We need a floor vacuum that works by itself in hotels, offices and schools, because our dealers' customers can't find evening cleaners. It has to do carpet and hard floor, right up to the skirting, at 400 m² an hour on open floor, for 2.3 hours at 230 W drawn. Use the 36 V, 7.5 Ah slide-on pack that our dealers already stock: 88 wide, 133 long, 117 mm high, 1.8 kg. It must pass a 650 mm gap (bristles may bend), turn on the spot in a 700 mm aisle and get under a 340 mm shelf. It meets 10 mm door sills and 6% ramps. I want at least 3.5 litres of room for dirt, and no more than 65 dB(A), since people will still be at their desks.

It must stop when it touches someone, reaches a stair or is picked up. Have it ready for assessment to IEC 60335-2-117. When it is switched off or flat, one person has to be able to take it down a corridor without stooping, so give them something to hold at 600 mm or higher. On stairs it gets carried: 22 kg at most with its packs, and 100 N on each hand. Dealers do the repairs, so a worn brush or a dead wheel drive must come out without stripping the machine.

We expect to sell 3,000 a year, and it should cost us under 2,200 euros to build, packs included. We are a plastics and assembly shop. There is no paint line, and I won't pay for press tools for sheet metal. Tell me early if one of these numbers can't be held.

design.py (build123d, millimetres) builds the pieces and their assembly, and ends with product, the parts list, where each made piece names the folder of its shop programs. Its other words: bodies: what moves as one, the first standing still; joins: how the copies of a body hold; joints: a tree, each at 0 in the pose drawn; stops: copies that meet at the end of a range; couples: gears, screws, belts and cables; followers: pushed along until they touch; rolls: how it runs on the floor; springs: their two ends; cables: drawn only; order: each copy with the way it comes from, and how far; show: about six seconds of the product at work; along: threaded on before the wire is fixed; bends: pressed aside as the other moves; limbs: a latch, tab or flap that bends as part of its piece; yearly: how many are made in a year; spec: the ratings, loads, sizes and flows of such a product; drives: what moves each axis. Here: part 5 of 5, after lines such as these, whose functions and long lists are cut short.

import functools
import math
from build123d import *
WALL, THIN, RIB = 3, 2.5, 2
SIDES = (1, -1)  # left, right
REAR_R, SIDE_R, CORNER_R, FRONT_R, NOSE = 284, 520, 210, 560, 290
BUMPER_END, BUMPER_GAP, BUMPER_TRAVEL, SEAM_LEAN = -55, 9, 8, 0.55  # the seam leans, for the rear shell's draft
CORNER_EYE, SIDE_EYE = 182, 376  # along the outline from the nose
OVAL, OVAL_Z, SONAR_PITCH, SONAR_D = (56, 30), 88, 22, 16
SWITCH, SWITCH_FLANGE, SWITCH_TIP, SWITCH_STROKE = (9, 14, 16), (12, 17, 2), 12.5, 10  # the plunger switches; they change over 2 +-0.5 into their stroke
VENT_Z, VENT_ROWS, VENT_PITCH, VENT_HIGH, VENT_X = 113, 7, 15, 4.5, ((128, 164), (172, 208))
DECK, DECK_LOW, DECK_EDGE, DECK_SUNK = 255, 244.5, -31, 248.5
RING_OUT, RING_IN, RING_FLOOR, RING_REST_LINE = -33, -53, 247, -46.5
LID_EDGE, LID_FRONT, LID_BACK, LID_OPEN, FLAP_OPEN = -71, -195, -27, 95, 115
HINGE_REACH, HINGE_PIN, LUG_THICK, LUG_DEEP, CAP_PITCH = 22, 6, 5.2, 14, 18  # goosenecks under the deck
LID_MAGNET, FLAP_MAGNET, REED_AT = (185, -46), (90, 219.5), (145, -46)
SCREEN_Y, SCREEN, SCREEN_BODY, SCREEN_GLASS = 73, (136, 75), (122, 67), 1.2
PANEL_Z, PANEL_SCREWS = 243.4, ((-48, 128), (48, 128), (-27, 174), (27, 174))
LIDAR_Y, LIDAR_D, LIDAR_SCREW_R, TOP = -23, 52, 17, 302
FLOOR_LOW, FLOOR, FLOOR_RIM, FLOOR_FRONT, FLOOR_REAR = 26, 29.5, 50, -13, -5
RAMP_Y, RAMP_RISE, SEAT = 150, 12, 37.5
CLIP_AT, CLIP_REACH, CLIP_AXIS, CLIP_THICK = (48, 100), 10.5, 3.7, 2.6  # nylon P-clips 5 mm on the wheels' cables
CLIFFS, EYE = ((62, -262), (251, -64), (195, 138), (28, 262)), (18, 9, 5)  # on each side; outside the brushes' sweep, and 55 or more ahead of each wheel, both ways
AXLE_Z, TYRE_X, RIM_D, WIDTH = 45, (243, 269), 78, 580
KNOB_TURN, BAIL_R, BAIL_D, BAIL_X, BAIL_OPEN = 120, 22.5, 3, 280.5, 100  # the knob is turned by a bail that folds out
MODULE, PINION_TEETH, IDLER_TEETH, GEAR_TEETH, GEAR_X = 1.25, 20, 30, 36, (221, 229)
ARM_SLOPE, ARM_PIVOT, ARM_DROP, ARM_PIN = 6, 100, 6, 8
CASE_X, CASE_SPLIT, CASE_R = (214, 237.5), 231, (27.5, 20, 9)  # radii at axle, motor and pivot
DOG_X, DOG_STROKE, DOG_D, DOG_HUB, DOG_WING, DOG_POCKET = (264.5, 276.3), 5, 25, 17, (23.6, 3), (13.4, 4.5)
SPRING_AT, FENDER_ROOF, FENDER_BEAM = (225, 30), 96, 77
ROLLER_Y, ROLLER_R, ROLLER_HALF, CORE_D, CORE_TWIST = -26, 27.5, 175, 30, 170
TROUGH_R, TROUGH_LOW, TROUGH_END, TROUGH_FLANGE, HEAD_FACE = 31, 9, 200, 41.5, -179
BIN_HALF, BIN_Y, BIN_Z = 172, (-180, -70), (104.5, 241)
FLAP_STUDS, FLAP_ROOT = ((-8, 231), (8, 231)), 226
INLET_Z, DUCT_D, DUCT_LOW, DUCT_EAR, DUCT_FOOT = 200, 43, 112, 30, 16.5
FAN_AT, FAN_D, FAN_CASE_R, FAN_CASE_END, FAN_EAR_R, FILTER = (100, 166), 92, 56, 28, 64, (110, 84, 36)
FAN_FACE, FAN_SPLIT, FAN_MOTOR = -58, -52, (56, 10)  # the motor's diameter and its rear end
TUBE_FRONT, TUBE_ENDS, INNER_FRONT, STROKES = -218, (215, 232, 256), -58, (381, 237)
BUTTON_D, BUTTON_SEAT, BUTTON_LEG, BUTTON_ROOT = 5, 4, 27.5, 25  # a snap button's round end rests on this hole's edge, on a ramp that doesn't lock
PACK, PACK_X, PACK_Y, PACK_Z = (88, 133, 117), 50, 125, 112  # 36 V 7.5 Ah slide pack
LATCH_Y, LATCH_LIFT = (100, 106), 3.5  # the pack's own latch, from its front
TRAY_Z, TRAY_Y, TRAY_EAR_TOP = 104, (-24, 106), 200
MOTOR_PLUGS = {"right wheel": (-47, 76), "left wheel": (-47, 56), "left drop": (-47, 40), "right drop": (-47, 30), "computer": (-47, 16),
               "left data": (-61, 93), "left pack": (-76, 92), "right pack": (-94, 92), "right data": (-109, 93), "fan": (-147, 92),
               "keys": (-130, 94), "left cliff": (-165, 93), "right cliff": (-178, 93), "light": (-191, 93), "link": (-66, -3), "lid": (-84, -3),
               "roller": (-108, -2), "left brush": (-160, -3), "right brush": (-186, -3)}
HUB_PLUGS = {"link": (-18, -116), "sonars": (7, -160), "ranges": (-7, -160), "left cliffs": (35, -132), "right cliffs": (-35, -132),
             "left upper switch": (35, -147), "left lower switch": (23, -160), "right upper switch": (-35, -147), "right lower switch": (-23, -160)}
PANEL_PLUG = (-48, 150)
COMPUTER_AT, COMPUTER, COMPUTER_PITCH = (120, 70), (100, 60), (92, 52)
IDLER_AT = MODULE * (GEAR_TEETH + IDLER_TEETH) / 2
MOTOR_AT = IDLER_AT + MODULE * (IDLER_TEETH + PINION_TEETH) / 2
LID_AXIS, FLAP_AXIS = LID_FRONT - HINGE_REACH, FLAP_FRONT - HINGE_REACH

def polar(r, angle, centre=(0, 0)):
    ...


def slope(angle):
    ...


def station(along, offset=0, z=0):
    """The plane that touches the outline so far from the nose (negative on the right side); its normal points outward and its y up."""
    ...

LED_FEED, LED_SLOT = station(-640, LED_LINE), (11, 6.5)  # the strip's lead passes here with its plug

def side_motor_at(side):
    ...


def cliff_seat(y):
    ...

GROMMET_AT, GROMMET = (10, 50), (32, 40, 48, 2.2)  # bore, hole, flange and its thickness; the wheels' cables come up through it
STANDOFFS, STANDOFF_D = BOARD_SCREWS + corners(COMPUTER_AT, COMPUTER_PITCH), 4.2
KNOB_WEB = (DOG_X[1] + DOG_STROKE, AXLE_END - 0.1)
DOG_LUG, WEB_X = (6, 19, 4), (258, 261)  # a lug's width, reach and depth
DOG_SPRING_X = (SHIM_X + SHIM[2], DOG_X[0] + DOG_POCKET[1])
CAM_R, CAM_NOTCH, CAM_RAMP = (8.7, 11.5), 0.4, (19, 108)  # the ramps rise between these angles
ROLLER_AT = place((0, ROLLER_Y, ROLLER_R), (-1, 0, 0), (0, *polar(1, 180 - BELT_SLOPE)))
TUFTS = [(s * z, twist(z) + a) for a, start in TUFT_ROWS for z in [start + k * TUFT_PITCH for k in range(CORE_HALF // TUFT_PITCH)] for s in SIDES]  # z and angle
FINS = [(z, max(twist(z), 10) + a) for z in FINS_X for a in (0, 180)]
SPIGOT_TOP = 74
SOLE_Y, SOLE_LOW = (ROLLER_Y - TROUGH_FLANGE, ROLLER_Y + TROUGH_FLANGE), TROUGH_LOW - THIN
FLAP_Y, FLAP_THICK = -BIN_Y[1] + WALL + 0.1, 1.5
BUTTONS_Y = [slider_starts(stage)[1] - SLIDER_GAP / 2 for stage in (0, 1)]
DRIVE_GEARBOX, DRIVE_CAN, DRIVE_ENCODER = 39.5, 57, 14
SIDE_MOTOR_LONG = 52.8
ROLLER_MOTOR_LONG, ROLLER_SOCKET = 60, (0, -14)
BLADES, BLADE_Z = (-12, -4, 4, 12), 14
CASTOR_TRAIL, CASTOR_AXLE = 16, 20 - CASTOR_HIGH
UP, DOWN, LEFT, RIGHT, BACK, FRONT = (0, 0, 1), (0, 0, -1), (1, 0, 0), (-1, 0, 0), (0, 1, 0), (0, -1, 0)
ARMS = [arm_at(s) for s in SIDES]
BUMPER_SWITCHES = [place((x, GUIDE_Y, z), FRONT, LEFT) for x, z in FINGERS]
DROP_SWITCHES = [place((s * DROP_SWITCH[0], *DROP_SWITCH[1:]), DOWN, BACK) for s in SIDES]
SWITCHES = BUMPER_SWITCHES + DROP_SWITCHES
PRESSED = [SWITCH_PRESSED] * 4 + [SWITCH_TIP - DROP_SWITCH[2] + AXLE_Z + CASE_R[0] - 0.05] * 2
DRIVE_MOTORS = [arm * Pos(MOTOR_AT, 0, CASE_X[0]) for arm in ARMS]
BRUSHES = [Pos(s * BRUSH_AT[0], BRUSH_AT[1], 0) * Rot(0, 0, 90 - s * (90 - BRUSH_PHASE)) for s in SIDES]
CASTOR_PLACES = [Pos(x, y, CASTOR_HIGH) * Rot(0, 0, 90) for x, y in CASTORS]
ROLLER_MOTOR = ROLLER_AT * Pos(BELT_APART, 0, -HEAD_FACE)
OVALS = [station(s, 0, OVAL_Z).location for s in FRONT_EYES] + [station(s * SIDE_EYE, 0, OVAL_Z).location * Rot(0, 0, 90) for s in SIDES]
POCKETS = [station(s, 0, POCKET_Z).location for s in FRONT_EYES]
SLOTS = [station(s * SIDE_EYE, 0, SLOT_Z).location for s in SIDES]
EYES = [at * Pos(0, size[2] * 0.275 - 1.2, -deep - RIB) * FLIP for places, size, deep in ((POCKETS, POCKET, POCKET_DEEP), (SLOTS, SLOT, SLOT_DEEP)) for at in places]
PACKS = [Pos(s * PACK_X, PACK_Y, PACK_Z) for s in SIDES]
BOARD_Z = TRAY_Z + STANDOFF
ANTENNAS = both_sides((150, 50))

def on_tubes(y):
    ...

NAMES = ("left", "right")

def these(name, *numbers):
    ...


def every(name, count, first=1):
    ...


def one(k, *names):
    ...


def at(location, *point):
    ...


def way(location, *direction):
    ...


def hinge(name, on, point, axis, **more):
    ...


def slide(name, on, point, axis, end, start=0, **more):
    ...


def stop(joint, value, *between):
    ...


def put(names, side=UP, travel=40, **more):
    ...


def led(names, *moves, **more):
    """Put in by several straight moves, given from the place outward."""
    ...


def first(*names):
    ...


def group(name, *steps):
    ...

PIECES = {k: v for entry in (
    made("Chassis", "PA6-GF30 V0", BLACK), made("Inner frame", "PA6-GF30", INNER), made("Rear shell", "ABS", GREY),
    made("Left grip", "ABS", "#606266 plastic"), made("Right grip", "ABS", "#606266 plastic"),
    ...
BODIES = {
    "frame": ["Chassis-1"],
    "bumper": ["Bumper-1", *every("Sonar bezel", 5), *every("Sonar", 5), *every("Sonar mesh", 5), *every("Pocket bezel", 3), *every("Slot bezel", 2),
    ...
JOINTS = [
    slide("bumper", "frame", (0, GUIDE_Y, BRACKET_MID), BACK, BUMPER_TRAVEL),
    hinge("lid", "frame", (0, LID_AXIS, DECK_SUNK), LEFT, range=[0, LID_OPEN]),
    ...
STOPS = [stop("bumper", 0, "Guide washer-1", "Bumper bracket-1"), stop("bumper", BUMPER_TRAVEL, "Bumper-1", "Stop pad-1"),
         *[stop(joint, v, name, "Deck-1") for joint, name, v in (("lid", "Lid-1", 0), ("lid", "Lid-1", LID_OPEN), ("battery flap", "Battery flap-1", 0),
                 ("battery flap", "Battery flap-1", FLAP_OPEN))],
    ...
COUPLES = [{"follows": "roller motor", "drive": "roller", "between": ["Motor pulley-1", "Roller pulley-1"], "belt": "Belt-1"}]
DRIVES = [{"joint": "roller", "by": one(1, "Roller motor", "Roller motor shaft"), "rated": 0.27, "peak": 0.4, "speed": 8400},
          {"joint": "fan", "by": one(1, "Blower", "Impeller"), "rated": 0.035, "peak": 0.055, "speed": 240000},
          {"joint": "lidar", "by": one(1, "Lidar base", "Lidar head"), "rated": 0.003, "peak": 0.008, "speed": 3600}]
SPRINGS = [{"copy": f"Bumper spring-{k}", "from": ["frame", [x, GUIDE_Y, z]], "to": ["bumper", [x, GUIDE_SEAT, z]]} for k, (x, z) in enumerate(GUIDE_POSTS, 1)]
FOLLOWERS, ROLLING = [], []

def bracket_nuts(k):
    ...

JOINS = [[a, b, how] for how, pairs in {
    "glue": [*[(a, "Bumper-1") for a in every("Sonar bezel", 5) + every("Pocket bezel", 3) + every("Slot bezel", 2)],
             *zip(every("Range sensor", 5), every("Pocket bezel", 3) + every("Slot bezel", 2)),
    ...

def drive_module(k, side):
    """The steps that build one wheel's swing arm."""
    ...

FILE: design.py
for k, (side, name, arm) in enumerate(zip(SIDES, NAMES, ARMS), 1):
    housing, castor = f"{name.title()} wheel housing-1", ("front castor", "rear castor")[k - 1]
    BODIES |= {
        f"{name} arm": [*one(k, "Gear case", "Gear cover", "Drive gearbox", "Drive motor", "Idler pin", "Arm pin"),
                        *these("Axle bearing outer ring", k, k + 2), *every("Drive screw", 4, 4 * k - 3), *every("Case screw", 4, 4 * k - 3)],
        f"{name} wheel": [*one(k, "Axle", "Axle gear", "Circlip", "Shim ring", "Axle washer", "Axle screw"), *these("Axle bearing inner ring", k, k + 2)],
        f"{name} freewheel": one(k, "Wheel", "Tyre"),
        f"{name} coupling": [f"Coupling-{k}"],
        f"{name} knob": one(k, "Knob", "Hub cap"),
        f"{name} bail": [f"Bail-{k}"],
        f"{name} idler": [f"Idler-{k}"],
        f"{name} motor": one(k, "Drive shaft", "Pinion"),
        f"{name} brush": one(k, "Side shaft", "Side brush", "Bristle star", "Brush screw"),
        f"{name} pack": [f"Pack-{k}"],
        f"{name} latch": [f"Pack latch-{k}"],
        castor: [f"Castor hood-{k}"],
    }
    JOINTS += [
        hinge(f"{name} arm", "frame", at(arm, ARM_PIVOT, 0, CASE_SPLIT), LEFT, range=[0, ARM_DROP], lifted=True),
        hinge(f"{name} wheel", f"{name} arm", at(arm, 0, 0, GEAR_X[0]), LEFT),
        hinge(f"{name} knob", f"{name} wheel", at(arm, 0, 0, KNOB_WEB[0]), (side, 0, 0), range=[0, KNOB_TURN], holds_by=one(k, "Coupling", "Knob")),
        hinge(f"{name} bail", f"{name} knob", at(arm, 0, 0, BAIL_X), way(arm, 1, 0, 0), range=[0, BAIL_OPEN], holds_by=one(k, "Bail", "Knob")),
        slide(f"{name} coupling", f"{name} wheel", at(arm, 0, 0, DOG_X[0]), (side, 0, 0), DOG_STROKE, -CAM_NOTCH),
        hinge(f"{name} freewheel", f"{name} wheel", at(arm, 0, 0, WEB_X[0]), LEFT, after={f"{name} knob": KNOB_TURN}),
        hinge(f"{name} idler", f"{name} arm", at(arm, IDLER_AT, 0, GEAR_X[0]), LEFT),
        hinge(f"{name} motor", f"{name} arm", at(arm, MOTOR_AT, 0, GEAR_X[0]), LEFT),
        hinge(f"{name} brush", "frame", at(BRUSHES[k - 1], 0, 0, FLOOR), UP),
        slide(f"{name} pack", "frame", at(PACKS[k - 1]), BACK, 165, after={"battery flap": FLAP_OPEN, f"{name} latch": LATCH_LIFT}, comes_out=True,
              holds_by=[f"Pack latch-{k}", "Battery bay-1"]),
        slide(f"{name} latch", f"{name} pack", at(PACKS[k - 1], 0, LATCH_Y[1], 0), UP, LATCH_LIFT),
        hinge(castor, "frame", at(CASTOR_PLACES[k - 1]), UP),
    ]
    for n, wheel in enumerate((f"{castor} {s} wheel" for s in NAMES), 2 * k - 1):
        BODIES[wheel] = [f"Castor wheel-{n}"]
        JOINTS.append(hinge(wheel, castor, at(CASTOR_PLACES[k - 1], CASTOR_TRAIL, 0, CASTOR_AXLE), LEFT))
        ROLLING.append([wheel, f"Castor wheel-{n}"])
    ROLLING.append([f"{name} wheel", f"Tyre-{k}"])
    STOPS += [stop(f"{name} arm", 0, f"Gear case-{k}", housing), stop(f"{name} arm", ARM_DROP, f"Gear case-{k}", f"{name.title()} drive cover-1"),
              stop(f"{name} pack", 0, f"Pack-{k}", f"Dock-{k}"),
              *[stop(f"{name} knob", v, *one(k, "Knob", "Coupling")) for v in (0, KNOB_TURN)], *[stop(f"{name} bail", v, *one(k, "Bail", "Knob")) for v in (0, BAIL_OPEN)]]
    COUPLES += [{"follows": f"{name} idler", "drive": f"{name} wheel", "ratio": -GEAR_TEETH / IDLER_TEETH, "between": one(k, "Idler", "Axle gear")},
                {"follows": f"{name} motor", "drive": f"{name} idler", "ratio": -IDLER_TEETH / PINION_TEETH, "between": one(k, "Pinion", "Idler")}]
    DRIVES += [{"joint": f"{name} wheel", "by": one(k, "Drive gearbox", "Drive shaft"), "rated": 1.5, "peak": 3, "speed": 540},
               {"joint": f"{name} brush", "by": one(k, "Side motor", "Side shaft"), "rated": 0.18, "peak": 0.5, "speed": 1000}]
    SPRINGS += [{"copy": f"Wheel spring-{k}", "from": ["frame", [side * SPRING_AT[0], SPRING_AT[1], FENDER_ROOF]],
                 "to": [f"{name} arm", [side * SPRING_AT[0], SPRING_AT[1], AXLE_Z + CASE_R[0]]]},
                {"copy": f"Coupling spring-{k}", "from": [f"{name} wheel", at(arm, 0, 0, DOG_SPRING_X[0])], "to": [f"{name} coupling", at(arm, 0, 0, DOG_SPRING_X[1])]}]
    FOLLOWERS.append({"joint": f"{name} coupling", "between": one(k, "Coupling", "Knob"), "toward": 1})
    JOINS += [[f"{a}-{k}", f"{b}-{k}", how] for a, b, how in (("Idler pin", "Gear case", "press"), ("Arm pin", "Gear case", "press"),
            ("Pinion", "Drive shaft", "glue"), ("Hub cap", "Knob", "snap"),
                                                             ("Tyre", "Wheel", "overmould"), ("Side brush", "Bristle star", "overmould"),
                                                             ("Axle bearing outer ring", "Gear case", "press"), ("Circlip", "Axle", "snap"))]
    JOINS += [[f"Axle bearing outer ring-{k + 2}", f"Gear cover-{k}", "press"], *[[a, f"Axle-{k}", "press"] for a in these("Axle bearing inner ring", k, k + 2)]]

for k, (switch, pressed) in enumerate(zip(SWITCHES, PRESSED), 1):
    name, pressed_by = (f"bumper switch {k}", "Bumper-1") if k <= 4 else (f"{NAMES[k - 5]} drop switch", f"Gear case-{k - 4}")
    BODIES[name] = [f"Switch plunger-{k}"]
    JOINTS.append(slide(name, "frame", at(switch), way(switch, 0, 0, -1), SWITCH_STROKE - pressed, -pressed))
    FOLLOWERS.append({"joint": name, "between": [f"Switch plunger-{k}", pressed_by], "toward": -1})

for size, tube, body, y in zip(("Large", "Small"), ("Outer tube", "Middle tube"), ("handle carrier", "handle"), BUTTONS_Y):  # the tube presses the button in as it slides
    for k, where in enumerate(on_tubes(y), 1):
        name, button = f"{size.lower()} button {k}", f"{size} snap button-{k}"
        BODIES[name] = [button]
        JOINTS.append(hinge(name, body, at(where, 0, -2.6, BUTTON_ROOT), way(where, 1, 0, 0), range=[0, 4]))
        FOLLOWERS.append({"joint": name, "between": [button, f"{tube}-{k}"], "toward": -1})


def hung(name, axis, ajar, *moves):
    """A lid goes in ajar: its goosenecks pass down through the opening, forward under the deck and up into their saddles."""
    return led(name, (0, 0, -HINGE_PIN - 0.5), *moves, (0, 0, 160), turn={"at": [0, axis, DECK_SUNK], "axis": list(LEFT), "angle": ajar})


ORDER = [
    *drive_module(1, 1), *drive_module(2, -1),
    *[group(f"brush {k}", first(f"Bristle star-{k}"), put(f"Side brush-{k}", in_place="poured")) for k in (1, 2)],  # injection-moulded over the star
    *[group(f"bracket {k}", first(f"Bumper bracket-{k}"), put(these("Bracket nut", *bracket_nuts(k)[:2]), UP, 10),
            put(these("Bracket nut", *bracket_nuts(k)[2:]), DOWN, 10), *[put(one(n, "Switch case", "Switch plunger"), FRONT) for n in (2 * k - 1, 2 * k)],
            put(every("Stop pad", 2, 2 * k - 1), FRONT)) for k in (1, 2)],
    group("idle end", first("Roller pin-1"), put("Idle flange-1", RIGHT)),
    group("roller", first("Roller core-1"), *[put(every("Tuft", 2, 2 * n + 1), way(ROLLER_AT, *polar(1, a), 0), 20) for n, (_, a) in enumerate(TUFTS[::2])],
          *[put(f"Roller fin-{n}", way(ROLLER_AT, *polar(1, a), 0)) for n, (_, a) in enumerate(FINS, 1)],
          put("Drive flange-1", RIGHT), put("@idle end", LEFT), put(one(2, "Roller bearing outer ring", "Roller bearing inner ring"), LEFT),
          put("Bearing block-1", LEFT)),
    group("belt drive", first("Belt case-1"), put(one(1, "Roller motor", "Roller motor shaft"), LEFT), put(every("Roller motor screw", 2), RIGHT),
          put(one(1, "Roller bearing outer ring", "Roller bearing inner ring"), RIGHT),
          put("Roller shaft-1", LEFT, 50), put("Roller pulley-1", RIGHT), put("Belt-1", RIGHT), put("Motor pulley-1", RIGHT),
          put(one(1, "Pulley bearing outer ring", "Pulley bearing inner ring"), RIGHT), put("Belt cover-1", RIGHT)),
    group("sole", first("Sole-1"), put(one(1, "Front lip", "Rear lip"))),
    group("head", first("Roller housing-1"), put("Felt ring-3", RIGHT), put("@belt drive", RIGHT, 80), put(every("Belt case screw", 3), RIGHT),
          led("@roller", (9.6, 0, 0), (0, 0, -70)), led("@sole", (0, -3.5, 0.6), (0, 0, -40), turn={"at": [0, SOLE_Y[0], TROUGH_LOW + THIN], "axis": list(LEFT), "angle": -10}),
          put("Bellows-1"), put("Cable tie-1", in_place="tied")),
    *[step for k in (1, 2) for step in (
        group(f"inner stage {k}", first(f"Inner tube-{k}"), put(f"Small slider-{k + 2}", FRONT, 130), put(one(k, "Small snap spring", "Small snap button"), FRONT, 60),
              put(f"Small slider-{k}", FRONT, 80)),
        group(f"carrier {k}", first(f"Carrier tube-{k}"), put(f"Large slider-{k + 2}", FRONT), put(one(k, "Large snap spring", "Large snap button"), FRONT, 60), put(f"Large slider-{k}", FRONT)),
        group(f"knee {k}", first(f"Knuckle-{k}"), put(f"Knuckle-{k + 2}", RIGHT), put(f"Knee rivet-{k}", LEFT)),
        group(f"middle stage {k}", first(f"Middle tube-{k}"), put(f"Small bush-{k}", BACK), put(f"@inner stage {k}", FRONT, 340),
              put(f"@knee {k}", FRONT), put(f"@carrier {k}", FRONT)),
        group(f"telescope {k}", first(f"Outer tube-{k}"), put(f"Large bush-{k}", BACK), put(f"@middle stage {k}", FRONT, 480)))],
    group("handle", first("Handle grip-1"), put("@telescope 1", FRONT), put("@telescope 2", FRONT), put(every("Handle pin", 2))),
    group("bumper", first("Bumper-1"), *[put(name, way(where, 0, 0, 1)) for name,
                                         where in zip(every("Sonar bezel", 5) + every("Pocket bezel", 3) + every("Slot bezel", 2), OVALS + POCKETS + SLOTS)],
          *[put(name, way(where, 0, 0, -1), 20) for name, where in zip(every("Sonar", 5) + every("Range sensor", 5), OVALS + POCKETS + SLOTS)],
          put(every("Bumper spring", 4), BACK),
          *[put(name, way(where, 0, 0, 1)) for name, where in zip(every("Sonar mesh", 5), OVALS)],
          put("@bracket 1", BACK), put("@bracket 2", BACK), put(every("Guide washer", 4), BACK), put(every("Guide screw", 4), BACK)),
    group("tray", first("Tray-1"), put(every("Standoff", len(STANDOFFS)), DOWN), put("Grommet-1"), put(these("Clinch nut", 1, 2), RIGHT, 10),
          put(these("Clinch nut", 3, 4), LEFT, 10), put(one(1, "Motor board", "Computer")), put(every("Board screw", len(STANDOFFS)))),
    group("fan chamber", first("Fan chamber-1"), put("Silencer-1", FRONT, 80), put("Rear fan mount-1", FRONT, 80),
          put(one(1, "Blower", "Impeller"), FRONT, 80), put("Front fan mount-1", FRONT)),
    group("inner frame", first("Inner frame-1"), put(one(1, "Inlet gasket", "Filter gasket"), FRONT, 20), put("@fan chamber", BACK),
          put(every("Fan screw", 4), BACK, 20), put("Duct-1", BACK, 50), put(every("Duct screw", 2), BACK), put("Exhaust duct-1", BACK), put(every("Exhaust screw", 2), BACK, 250)),
    group("battery bay", first("Battery bay-1"), put(every("Dock", 2), UP, 130), put(every("Dock screw", 4), UP, 130)),
    group("container cover", first("Container cover-1"), put("Cover seal-1", DOWN)),
    group("container", first("Container-1"), led("Filter cage-1", (0, -8, 0), (0, 0, 125)), put("Inlet flap-1", FRONT, 10), put("Prefilter-1", BACK, 50),
          put(one(1, "Filter", "Filter rim"), BACK), put("@container cover")),
    group("lid", first("Lid-1"), put(["Reed magnet-1", *these("Lid magnet", 1, 2)], DOWN)),
    group("flap", first("Battery flap-1"), put(these("Lid magnet", 3, 4), DOWN, 15)),
    group("deck", first("Deck-1"), put(["Display-1", *every("Catch magnet", 4)]), put("LED strip-1"), put("Light ring-1"),
          put(["Keypad-1", "Reed switch-1", *every("Antenna", 2)], DOWN), hung("@lid", LID_AXIS, 7, (0, 42, 0)), hung("@flap", FLAP_AXIS, 6, (0, 19.5, 0), (0, 45, 60)),
          put(every("Hinge cap", 4), DOWN), put(every("Hinge screw", 8), DOWN), put("Panel board-1", DOWN), put(every("Panel screw", 4), DOWN),
          put(one(1, "Lidar base", "Lidar head")), put(every("Lidar screw", 3), DOWN), put("Lidar collar-1", UP, 50), put("Lidar cap-1"),
          put(every("Lidar cap screw", 2), DOWN)),
    first("Chassis-1"),
    *[put([*one(k, "Castor stem", "Castor hood"), *these("Castor wheel", 2 * k - 1, 2 * k)], DOWN, 70) for k in (1, 2)], put(every("Castor washer", 2)),
    put(every("Castor nut", 2)),
    *[put(one(k, "Side motor", "Side shaft")) for k in (1, 2)], put(every("Side motor screw", 6) + every("Felt ring", 2), DOWN),
    put(every("Cliff sensor", 8) + every("Cable clip", 2)), put(every("Clip screw", 2)),
    put("@housing 1", UP, 90), put("@housing 2", UP, 90), put(every("Wheel housing screw", 4), DOWN), put("@handle"),
    put("@tray"), put(every("Tray screw", 6)), put("@inner frame", UP, 210), put(every("Frame screw", 4)), put("@battery bay"), put(every("Bay screw", 2)),
    put("Rear shell-1", UP, 240), put(every("Sill screw", 2)), put(["Left grip-1", "Name plate-1"], LEFT, 60),
    put(["Right grip-1", "Name plate-2"], RIGHT, 60), put(these("Grip screw", 1, 2), LEFT, 60), put(these("Grip screw", 3, 4), RIGHT, 60),
    # from here on each unit goes into the finished frame, as it does when it is changed
    put("Sensor board-1", UP, 220), put(every("Sensor board screw", 4), UP, 220), put("Hatch-1", UP, 150),
    put("@head", DOWN, 130), put(these("Hinge cap", 5, 6), DOWN), put(every("Hinge screw", 4, 9), DOWN), put("Cable tie-2", in_place="tied"),
    put(every("Wheel spring", 2), DOWN, 90), put("@drive 1", DOWN, 110), put("@drive 2", DOWN, 110), put(one(1, "Left drive cover", "Right drive cover"), DOWN, 50),
    put(every("Drive cover screw", 10), DOWN),
    put("@bumper", FRONT, 250), put(every("Lower bracket screw", 4), DOWN), put(every("Upper bracket screw", 4)),
    put("@container", UP, 160), *[put(one(k, "Pack", "Pack latch"), BACK, 170) for k in (1, 2)], put("@deck", UP, 160),
    put(every("Deck screw", 6), aside={name: [0, 0, 400] for name in BODIES["lid"] + BODIES["battery flap"]}),  # lid and flap stand open
    put("@brush 1", DOWN), put("@brush 2", DOWN), put(every("Brush screw", 2), DOWN),
]

# ---------------------------------------------------------------- cables
RED, DARK, PALE = "red rubber", "black rubber", "grey rubber"
PLUG_Z, HUB_PLUG_Z = BOARD_Z + 7, SEAT + 7


def cable(d, finish, *points):
    """Straight runs through the points, with bends of three diameters and more; a body's name among them holds the points that follow it."""
    body, nodes = "frame", []
    for point in points:
        if isinstance(point, str):
            body = point
        else:
            nodes.append((body, Vector(*point)))
    runs = [b[1] - a[1] for a, b in zip(nodes, nodes[1:])]
    through = [(*nodes[0], runs[0])]
    for k, ((body, corner), before, after) in enumerate(zip(nodes[1:], runs, runs[1:])):
        back = 3.3 * d * slope(before.get_angle(after) / 2) + 0.5
        through += [(body, corner - before.normalized() * back, before), (body, corner + after.normalized() * back, after)]
    through.append((*nodes[-1], runs[-1]))
    return {"d": d, "finish": finish, "through": [[body, [round(v, 1) for v in point], [round(v, 3) for v in run.normalized()]] for body, point, run in through]}


def to_plug(name, z, dx=0):
    """Over that plug of the motor board at height z, and down into it."""
    x, y = MOTOR_PLUGS[name]
    return (x + dx, y, z), (x + dx, y, PLUG_Z)


def from_hub(name, z):
    return (*HUB_PLUGS[name], HUB_PLUG_Z), (*HUB_PLUGS[name], z)


def from_computer(socket, z):
    x, y = COMPUTER_AT[0] + socket[0], COMPUTER_AT[1] + socket[1]
    return (x, y, BOARD_Z + 9), (x, y, z)


def inside_bumper(side, *spots):
    return [tuple(station(side * along, offset, z).origin) for along, offset, z in spots]


# Rails. 36 V, 7 A (12 A peak): two packs, each through a 15 A plug, a 15 A fuse and an ideal diode, then the main switch. The power key turns it on and the
#   controller holds it; off, the packs give 1 mA.
# The stop chain runs through the motor board's controller (drop switches, rear cliff sensors, power key), the sensor board's (bumper, front cliff sensors) and
#   the lid's reed. When one of them opens it, the fan's switch and both 24 V converters go off, and a relay shorts the wheel motors, which brakes the robot.
#   36 V, 5 A: the fan, through its switch and a 7 A fuse. 24 V, 5 A: the wheels' bridges (limited to 2.4 A each). 24 V, 5 A: the bridges of the roller
#   (3.3 A, both ways, with current and fault outputs) and the side brushes (0.8 A each). Each 24 V rail has a suppressor diode.
#   5 V, 5 A: converter; computer with lidar and display, LED strip, sensor board, encoders and rear cliff sensors have a resettable fuse each.
#   3.3 V, 0.3 A: a regulator on each board, for its controller. Only leads that do the same job have the same plug.
# Wheel motors and their encoders: bridges 1 and 2, six-core cables. Roller motor: bridge 3, two-core cable. Side motors: bridges 4 and 5, two wires each.
#   Bridges 4 and 5 drive one way only. With red on its marked terminal, at its -x, a side motor turns its brush anticlockwise, seen from above; the left
#   motor's wires are crossed at its terminals, so that both brushes sweep inward.
#   The wheels' and the roller's cables lie in loops, so that they are plugged with the unit hanging under the robot.
# Fan: its own driver, four-core cable (36 V, ground, speed, tacho). Lidar, display and antennas: the computer's sockets. Keys: six-core cable to the motor board.
# Sonars, range and cliff sensors: four-core buses, looped from one to the next; each is given its own address before it is fitted. Switches and reed: two-core cables.
#   A bumper switch's lies on common and normally closed; a drop switch's on common and normally open, which the arm holds closed. So a hit, a lifted wheel
#   or a broken lead opens its loop, and stops the robot.
CABLES = [
    cable(5, DARK, (FAN_AT[0], FAN_MOTOR[1], FAN_AT[1]), (FAN_AT[0], 48, FAN_AT[1]), *to_plug("fan", FAN_AT[1])),
    cable(4, DARK, *from_computer((-42, -13), 152), (35, 42, 152), *to_plug("computer", 152)),
    cable(4, PALE, *from_computer((-42, 0), 233), (0, LIDAR_Y, 233), (0, LIDAR_Y, DECK)),
    cable(4, PALE, *from_computer((-42, 13), 205), (0, SCREEN_Y, 205), (0, SCREEN_Y, DECK - 8)),
    cable(1.2, DARK, *from_computer((43, -8), 131), (195, 62, 131), (195, 62, 230), (*ANTENNAS[0], 230), (*ANTENNAS[0], DECK - WALL - 0.8)),
    cable(1.2, DARK, *from_computer((43, 8), 131), (198, 78, 131), (198, 78, 230), (140, 96, 230), (-140, 96, 230), (*ANTENNAS[1], 238), (*ANTENNAS[1], DECK - WALL - 0.8)),
    cable(3, PALE, (PANEL_PLUG[0] - 2, PANEL_PLUG[1], PANEL_Z + 3.8), (-68, PANEL_PLUG[1], PANEL_Z + 3.8), (-68, 104, 240), (-68, 104, 200), *to_plug("keys", 175)),
    cable(2, PALE, (REED_AT[0] - 8, REED_AT[1], DECK_SUNK - WALL - 1.8), (120, REED_AT[1], DECK_SUNK - WALL - 1.8), (40, 12, 240), *to_plug("lid", 240)),
    cable(3, PALE, at(LED_FEED.location, 0, RING_FLOOR, 0), at(LED_FEED.location, 0, 190, 0), *to_plug("light", 160)),
    cable(4.5, DARK, *from_hub("link", 86), (-46, -104, 86), (-46, -42, 86), (-46, -42, 144), *to_plug("link", 144)),
    cable(3, PALE, *from_hub("sonars", 76), (14, -225, 76), (0, -245, OVAL_Z), "bumper", (0, 13 - NOSE, OVAL_Z)),
    cable(3, PALE, *from_hub("ranges", 84), (-14, -225, 84), (0, -235, 160), "bumper", (0, -245, at(EYES[0])[2]), at(EYES[0], 0, 0, EYE[2])),
    cable(4, DARK, "head", *[at(ROLLER_MOTOR, *ROLLER_SOCKET, -ROLLER_MOTOR_LONG - out) for out in (9, 30)], "frame", (-89, -160, 66), (-120, -160, 66),
          (-120, -125, 89), (-108, -44, 89), (-108, -44, 140), *to_plug("roller", 140)),
]
for k, (side, name, arm) in enumerate(zip(SIDES, NAMES, ARMS)):
    for plug, dx, along, d, finish in (("pack", 2.5, -2.5, 3, RED), ("pack", -2.5, 2.5, 3, DARK), ("data", 0, -7.5 * side, 2.5, PALE)):
        x, z = side * PACK_X + along, 154 + 2 * side + 0.8 * along
        CABLES.append(cable(d, finish, (x, PACK_Y - 7.5, PACK_Z + BLADE_Z), (x, 106, PACK_Z + BLADE_Z), (x, 106, z), *to_plug(f"{name} {plug}", z, dx)))
    plug, socket = at(DRIVE_MOTORS[k], 0, 0, -DRIVE_GEARBOX - DRIVE_CAN - DRIVE_ENCODER - 4.5), at(DROP_SWITCHES[k], 0, 0, -SWITCH[2])
    x, y, over = GROMMET_AT[0] + 6 * side, GROMMET_AT[1], (FENDER_ROOF + THIN + TRAY_Z) / 2
    loop = [(side * u, v, plug[2]) for u, v in ((80, plug[1]), (80, 150), (CLIP_AT[0], 150), (CLIP_AT[0], y + 6))]
    CABLES += [cable(4.5, DARK, f"{name} arm", plug, "frame", *loop, (x, y + 6, plug[2]), (x, y + 6, 141 + 3 * side), *to_plug(f"{name} wheel", 141 + 3 * side)),
               cable(2.5, PALE, socket, (*socket[:2], over), (side * 198, 16, over), (side * 150, 36, 71), (x, y - 7, 71), (x, y - 7, 136 + 2 * side),
                     *to_plug(f"{name} drop", 136 + 2 * side))]
    for pole, finish in ((-1, RED), (1, DARK)):
        tag, z = at(side_motor_at(side), -11 * side * pole, -7, -SIDE_MOTOR_LONG - 4), 133 + 3 * side + pole
        across = [(170, -203 + pole, z), (-160, -203 + pole, z)] if side > 0 else []
        CABLES.append(cable(1.8, finish, tag, (*tag[:2], z), *across, (-190 + 3 * side, -160, z), (-190 + 3 * side, -50, z), *to_plug(f"{name} brush", z, 1.25 * pole)))
    nose, flank, rear, tail = ([(side * (x + dx), y, cliff_seat(y) + EYE[2]) for dx in (-2, 2)] for x, y in CLIFFS)
    mirrored = lambda z, *spots: [(side * x, y, z) for x, y in spots]
    across = [(rear[1][0], rear[1][1], 66), (150, 122, 66), (-120, 122, 66), (-120, 122, 142)] if side > 0 else [(*rear[1][:2], 142)]
    CABLES += [cable(2.5, PALE, *from_hub(f"{name} cliffs", 58), *mirrored(58, (47, -150)), *mirrored(66, (42, -185), (42, -240)), (*nose[0][:2], 66), nose[0]),
               cable(2.5, PALE, nose[1], (*nose[1][:2], 62), *mirrored(62, (47, -232), (47, -174), (160, -174)), *mirrored(56, (235, -112)), (*flank[0][:2], 56), flank[0]),
               cable(2.5, PALE, tail[0], (*tail[0][:2], 62), *mirrored(62, (66, 229), (110, 229)), (*rear[0][:2], 62), rear[0]),
               cable(2.5, PALE, rear[1], *across, *to_plug(f"{name} cliff", 142))]
    upper, lower = (at(switch, 0, 0, -SWITCH[2]) for switch in BUMPER_SWITCHES[2 * k:2 * k + 2])
    CABLES += [cable(2.5, PALE, *from_hub(f"{name} upper switch", 72), *mirrored(72, (116, -166), (116, -210)), (upper[0], -210, upper[2]), upper),
               cable(2.5, PALE, *from_hub(f"{name} lower switch", lower[2]), *mirrored(lower[2], (60, -182)), (lower[0], -182, lower[2]), lower)]
    eye_z, slot_z = at(EYES[0])[2], at(EYES[3])[2]
    CABLES += [cable(2.5, PALE, "bumper", *inside_bumper(side, *[(along, -11.1, OVAL_Z) for along in alongs]))
               for alongs in ((6, 35, 70, 110, 150, CORNER_EYE - 6), (CORNER_EYE + 6, 215, 250, 285, 320, 350, SIDE_EYE - 3))]
    CABLES += [cable(2.5, PALE, "bumper", *inside_bumper(side, (5, -23.4, eye_z), (28, -23.4, eye_z), (55, -10, eye_z), (95, -10, eye_z),
            (132, -10, eye_z), (156, -23.4, eye_z), (CORNER_EYE - 5, -23.4, eye_z))),
               cable(2.5, PALE, "bumper", *inside_bumper(side, (CORNER_EYE + 5, -23.4, eye_z), (215, -23.4, eye_z), (250, -15, 195), (290, -15, 175),
                       (330, -15.4, slot_z), (SIDE_EYE - 5, -15.4, slot_z)))]

product = {
    "name": "Commercial robot vacuum, 580 mm",
    "yearly": 3000,
    "pieces": PIECES,
    "bodies": BODIES,
    "joins": JOINS,
    "joints": JOINTS,
    "stops": STOPS,
    "couples": COUPLES,
    "followers": FOLLOWERS,
    "springs": SPRINGS,
    "drives": DRIVES,
    "bends": [["Bellows-1", "Roller housing-1"], ["Cable tie-1", "Roller housing-1"]],
    "limbs": [{"name": "inlet flap", "of": "Inlet flap-1", "box": [[-DUCT_D, -FLAP_Y - WALL, INLET_Z - DUCT_D], [DUCT_D, 1 - FLAP_Y, FLAP_ROOT]],
               "at": [0, -FLAP_Y - FLAP_THICK / 2, FLAP_ROOT], "axis": list(RIGHT), "range": [0, 60]}],
    "rolls": {"along": list(FRONT), "wheels": ROLLING},
    "cables": CABLES,
    "order": ORDER,
    "show": [{"light": True, "move": {"lidar": 360, "fan": 720, "roller": -360, "left brush": -180, "right brush": 180}, "seconds": 1},
             {"move": {"roll": 700, "lidar": 1440, "fan": 3600, "roller": -2520, "left brush": -1080, "right brush": 1080}, "seconds": 2.5, "steady": True},
             {"move": {"bumper": BUMPER_TRAVEL}, "seconds": 0.3},
             {"move": {"bumper": 0, "roll": 400, "lidar": 1800, "roller": -3240, "left brush": -1440, "right brush": 1440}, "seconds": 1},
             {"move": {"lid": LID_OPEN, "battery flap": FLAP_OPEN, "left bail": 90, "right bail": 90}, "seconds": 0.8},
             {"move": {"container": 150, "handle carrier": STROKES[0], "handle": STROKES[1], "left knob": KNOB_TURN, "right knob": KNOB_TURN}, "seconds": 0.8},
             {"move": {"drawbar": 60}, "seconds": 0.6}],
    "spec": {"size": [None, None, TOP], "grams": 19100, "volts": 36, "watts": 230, "run_hours": 2.3,
             "loads": [{"on": f"{name} grip-1", "newtons": 100, "way": list(UP)} for name in ("Left", "Right")],
             "flows": [{"of": "air", "in": [0, ROLLER_Y, SPIGOT_TOP - 10], "out": [0, sum(BIN_Y) / 2, FAN_AT[1]], "bore": 30, "open": {"inlet flap": 60}},  # nozzle to container
                       {"of": "air", "in": [FAN_AT[0], BIN_Y[1] + 1, FAN_AT[1]], "out": [146, 240, VENT_Z + 3 * VENT_PITCH]}]},  # filter to louvres
}
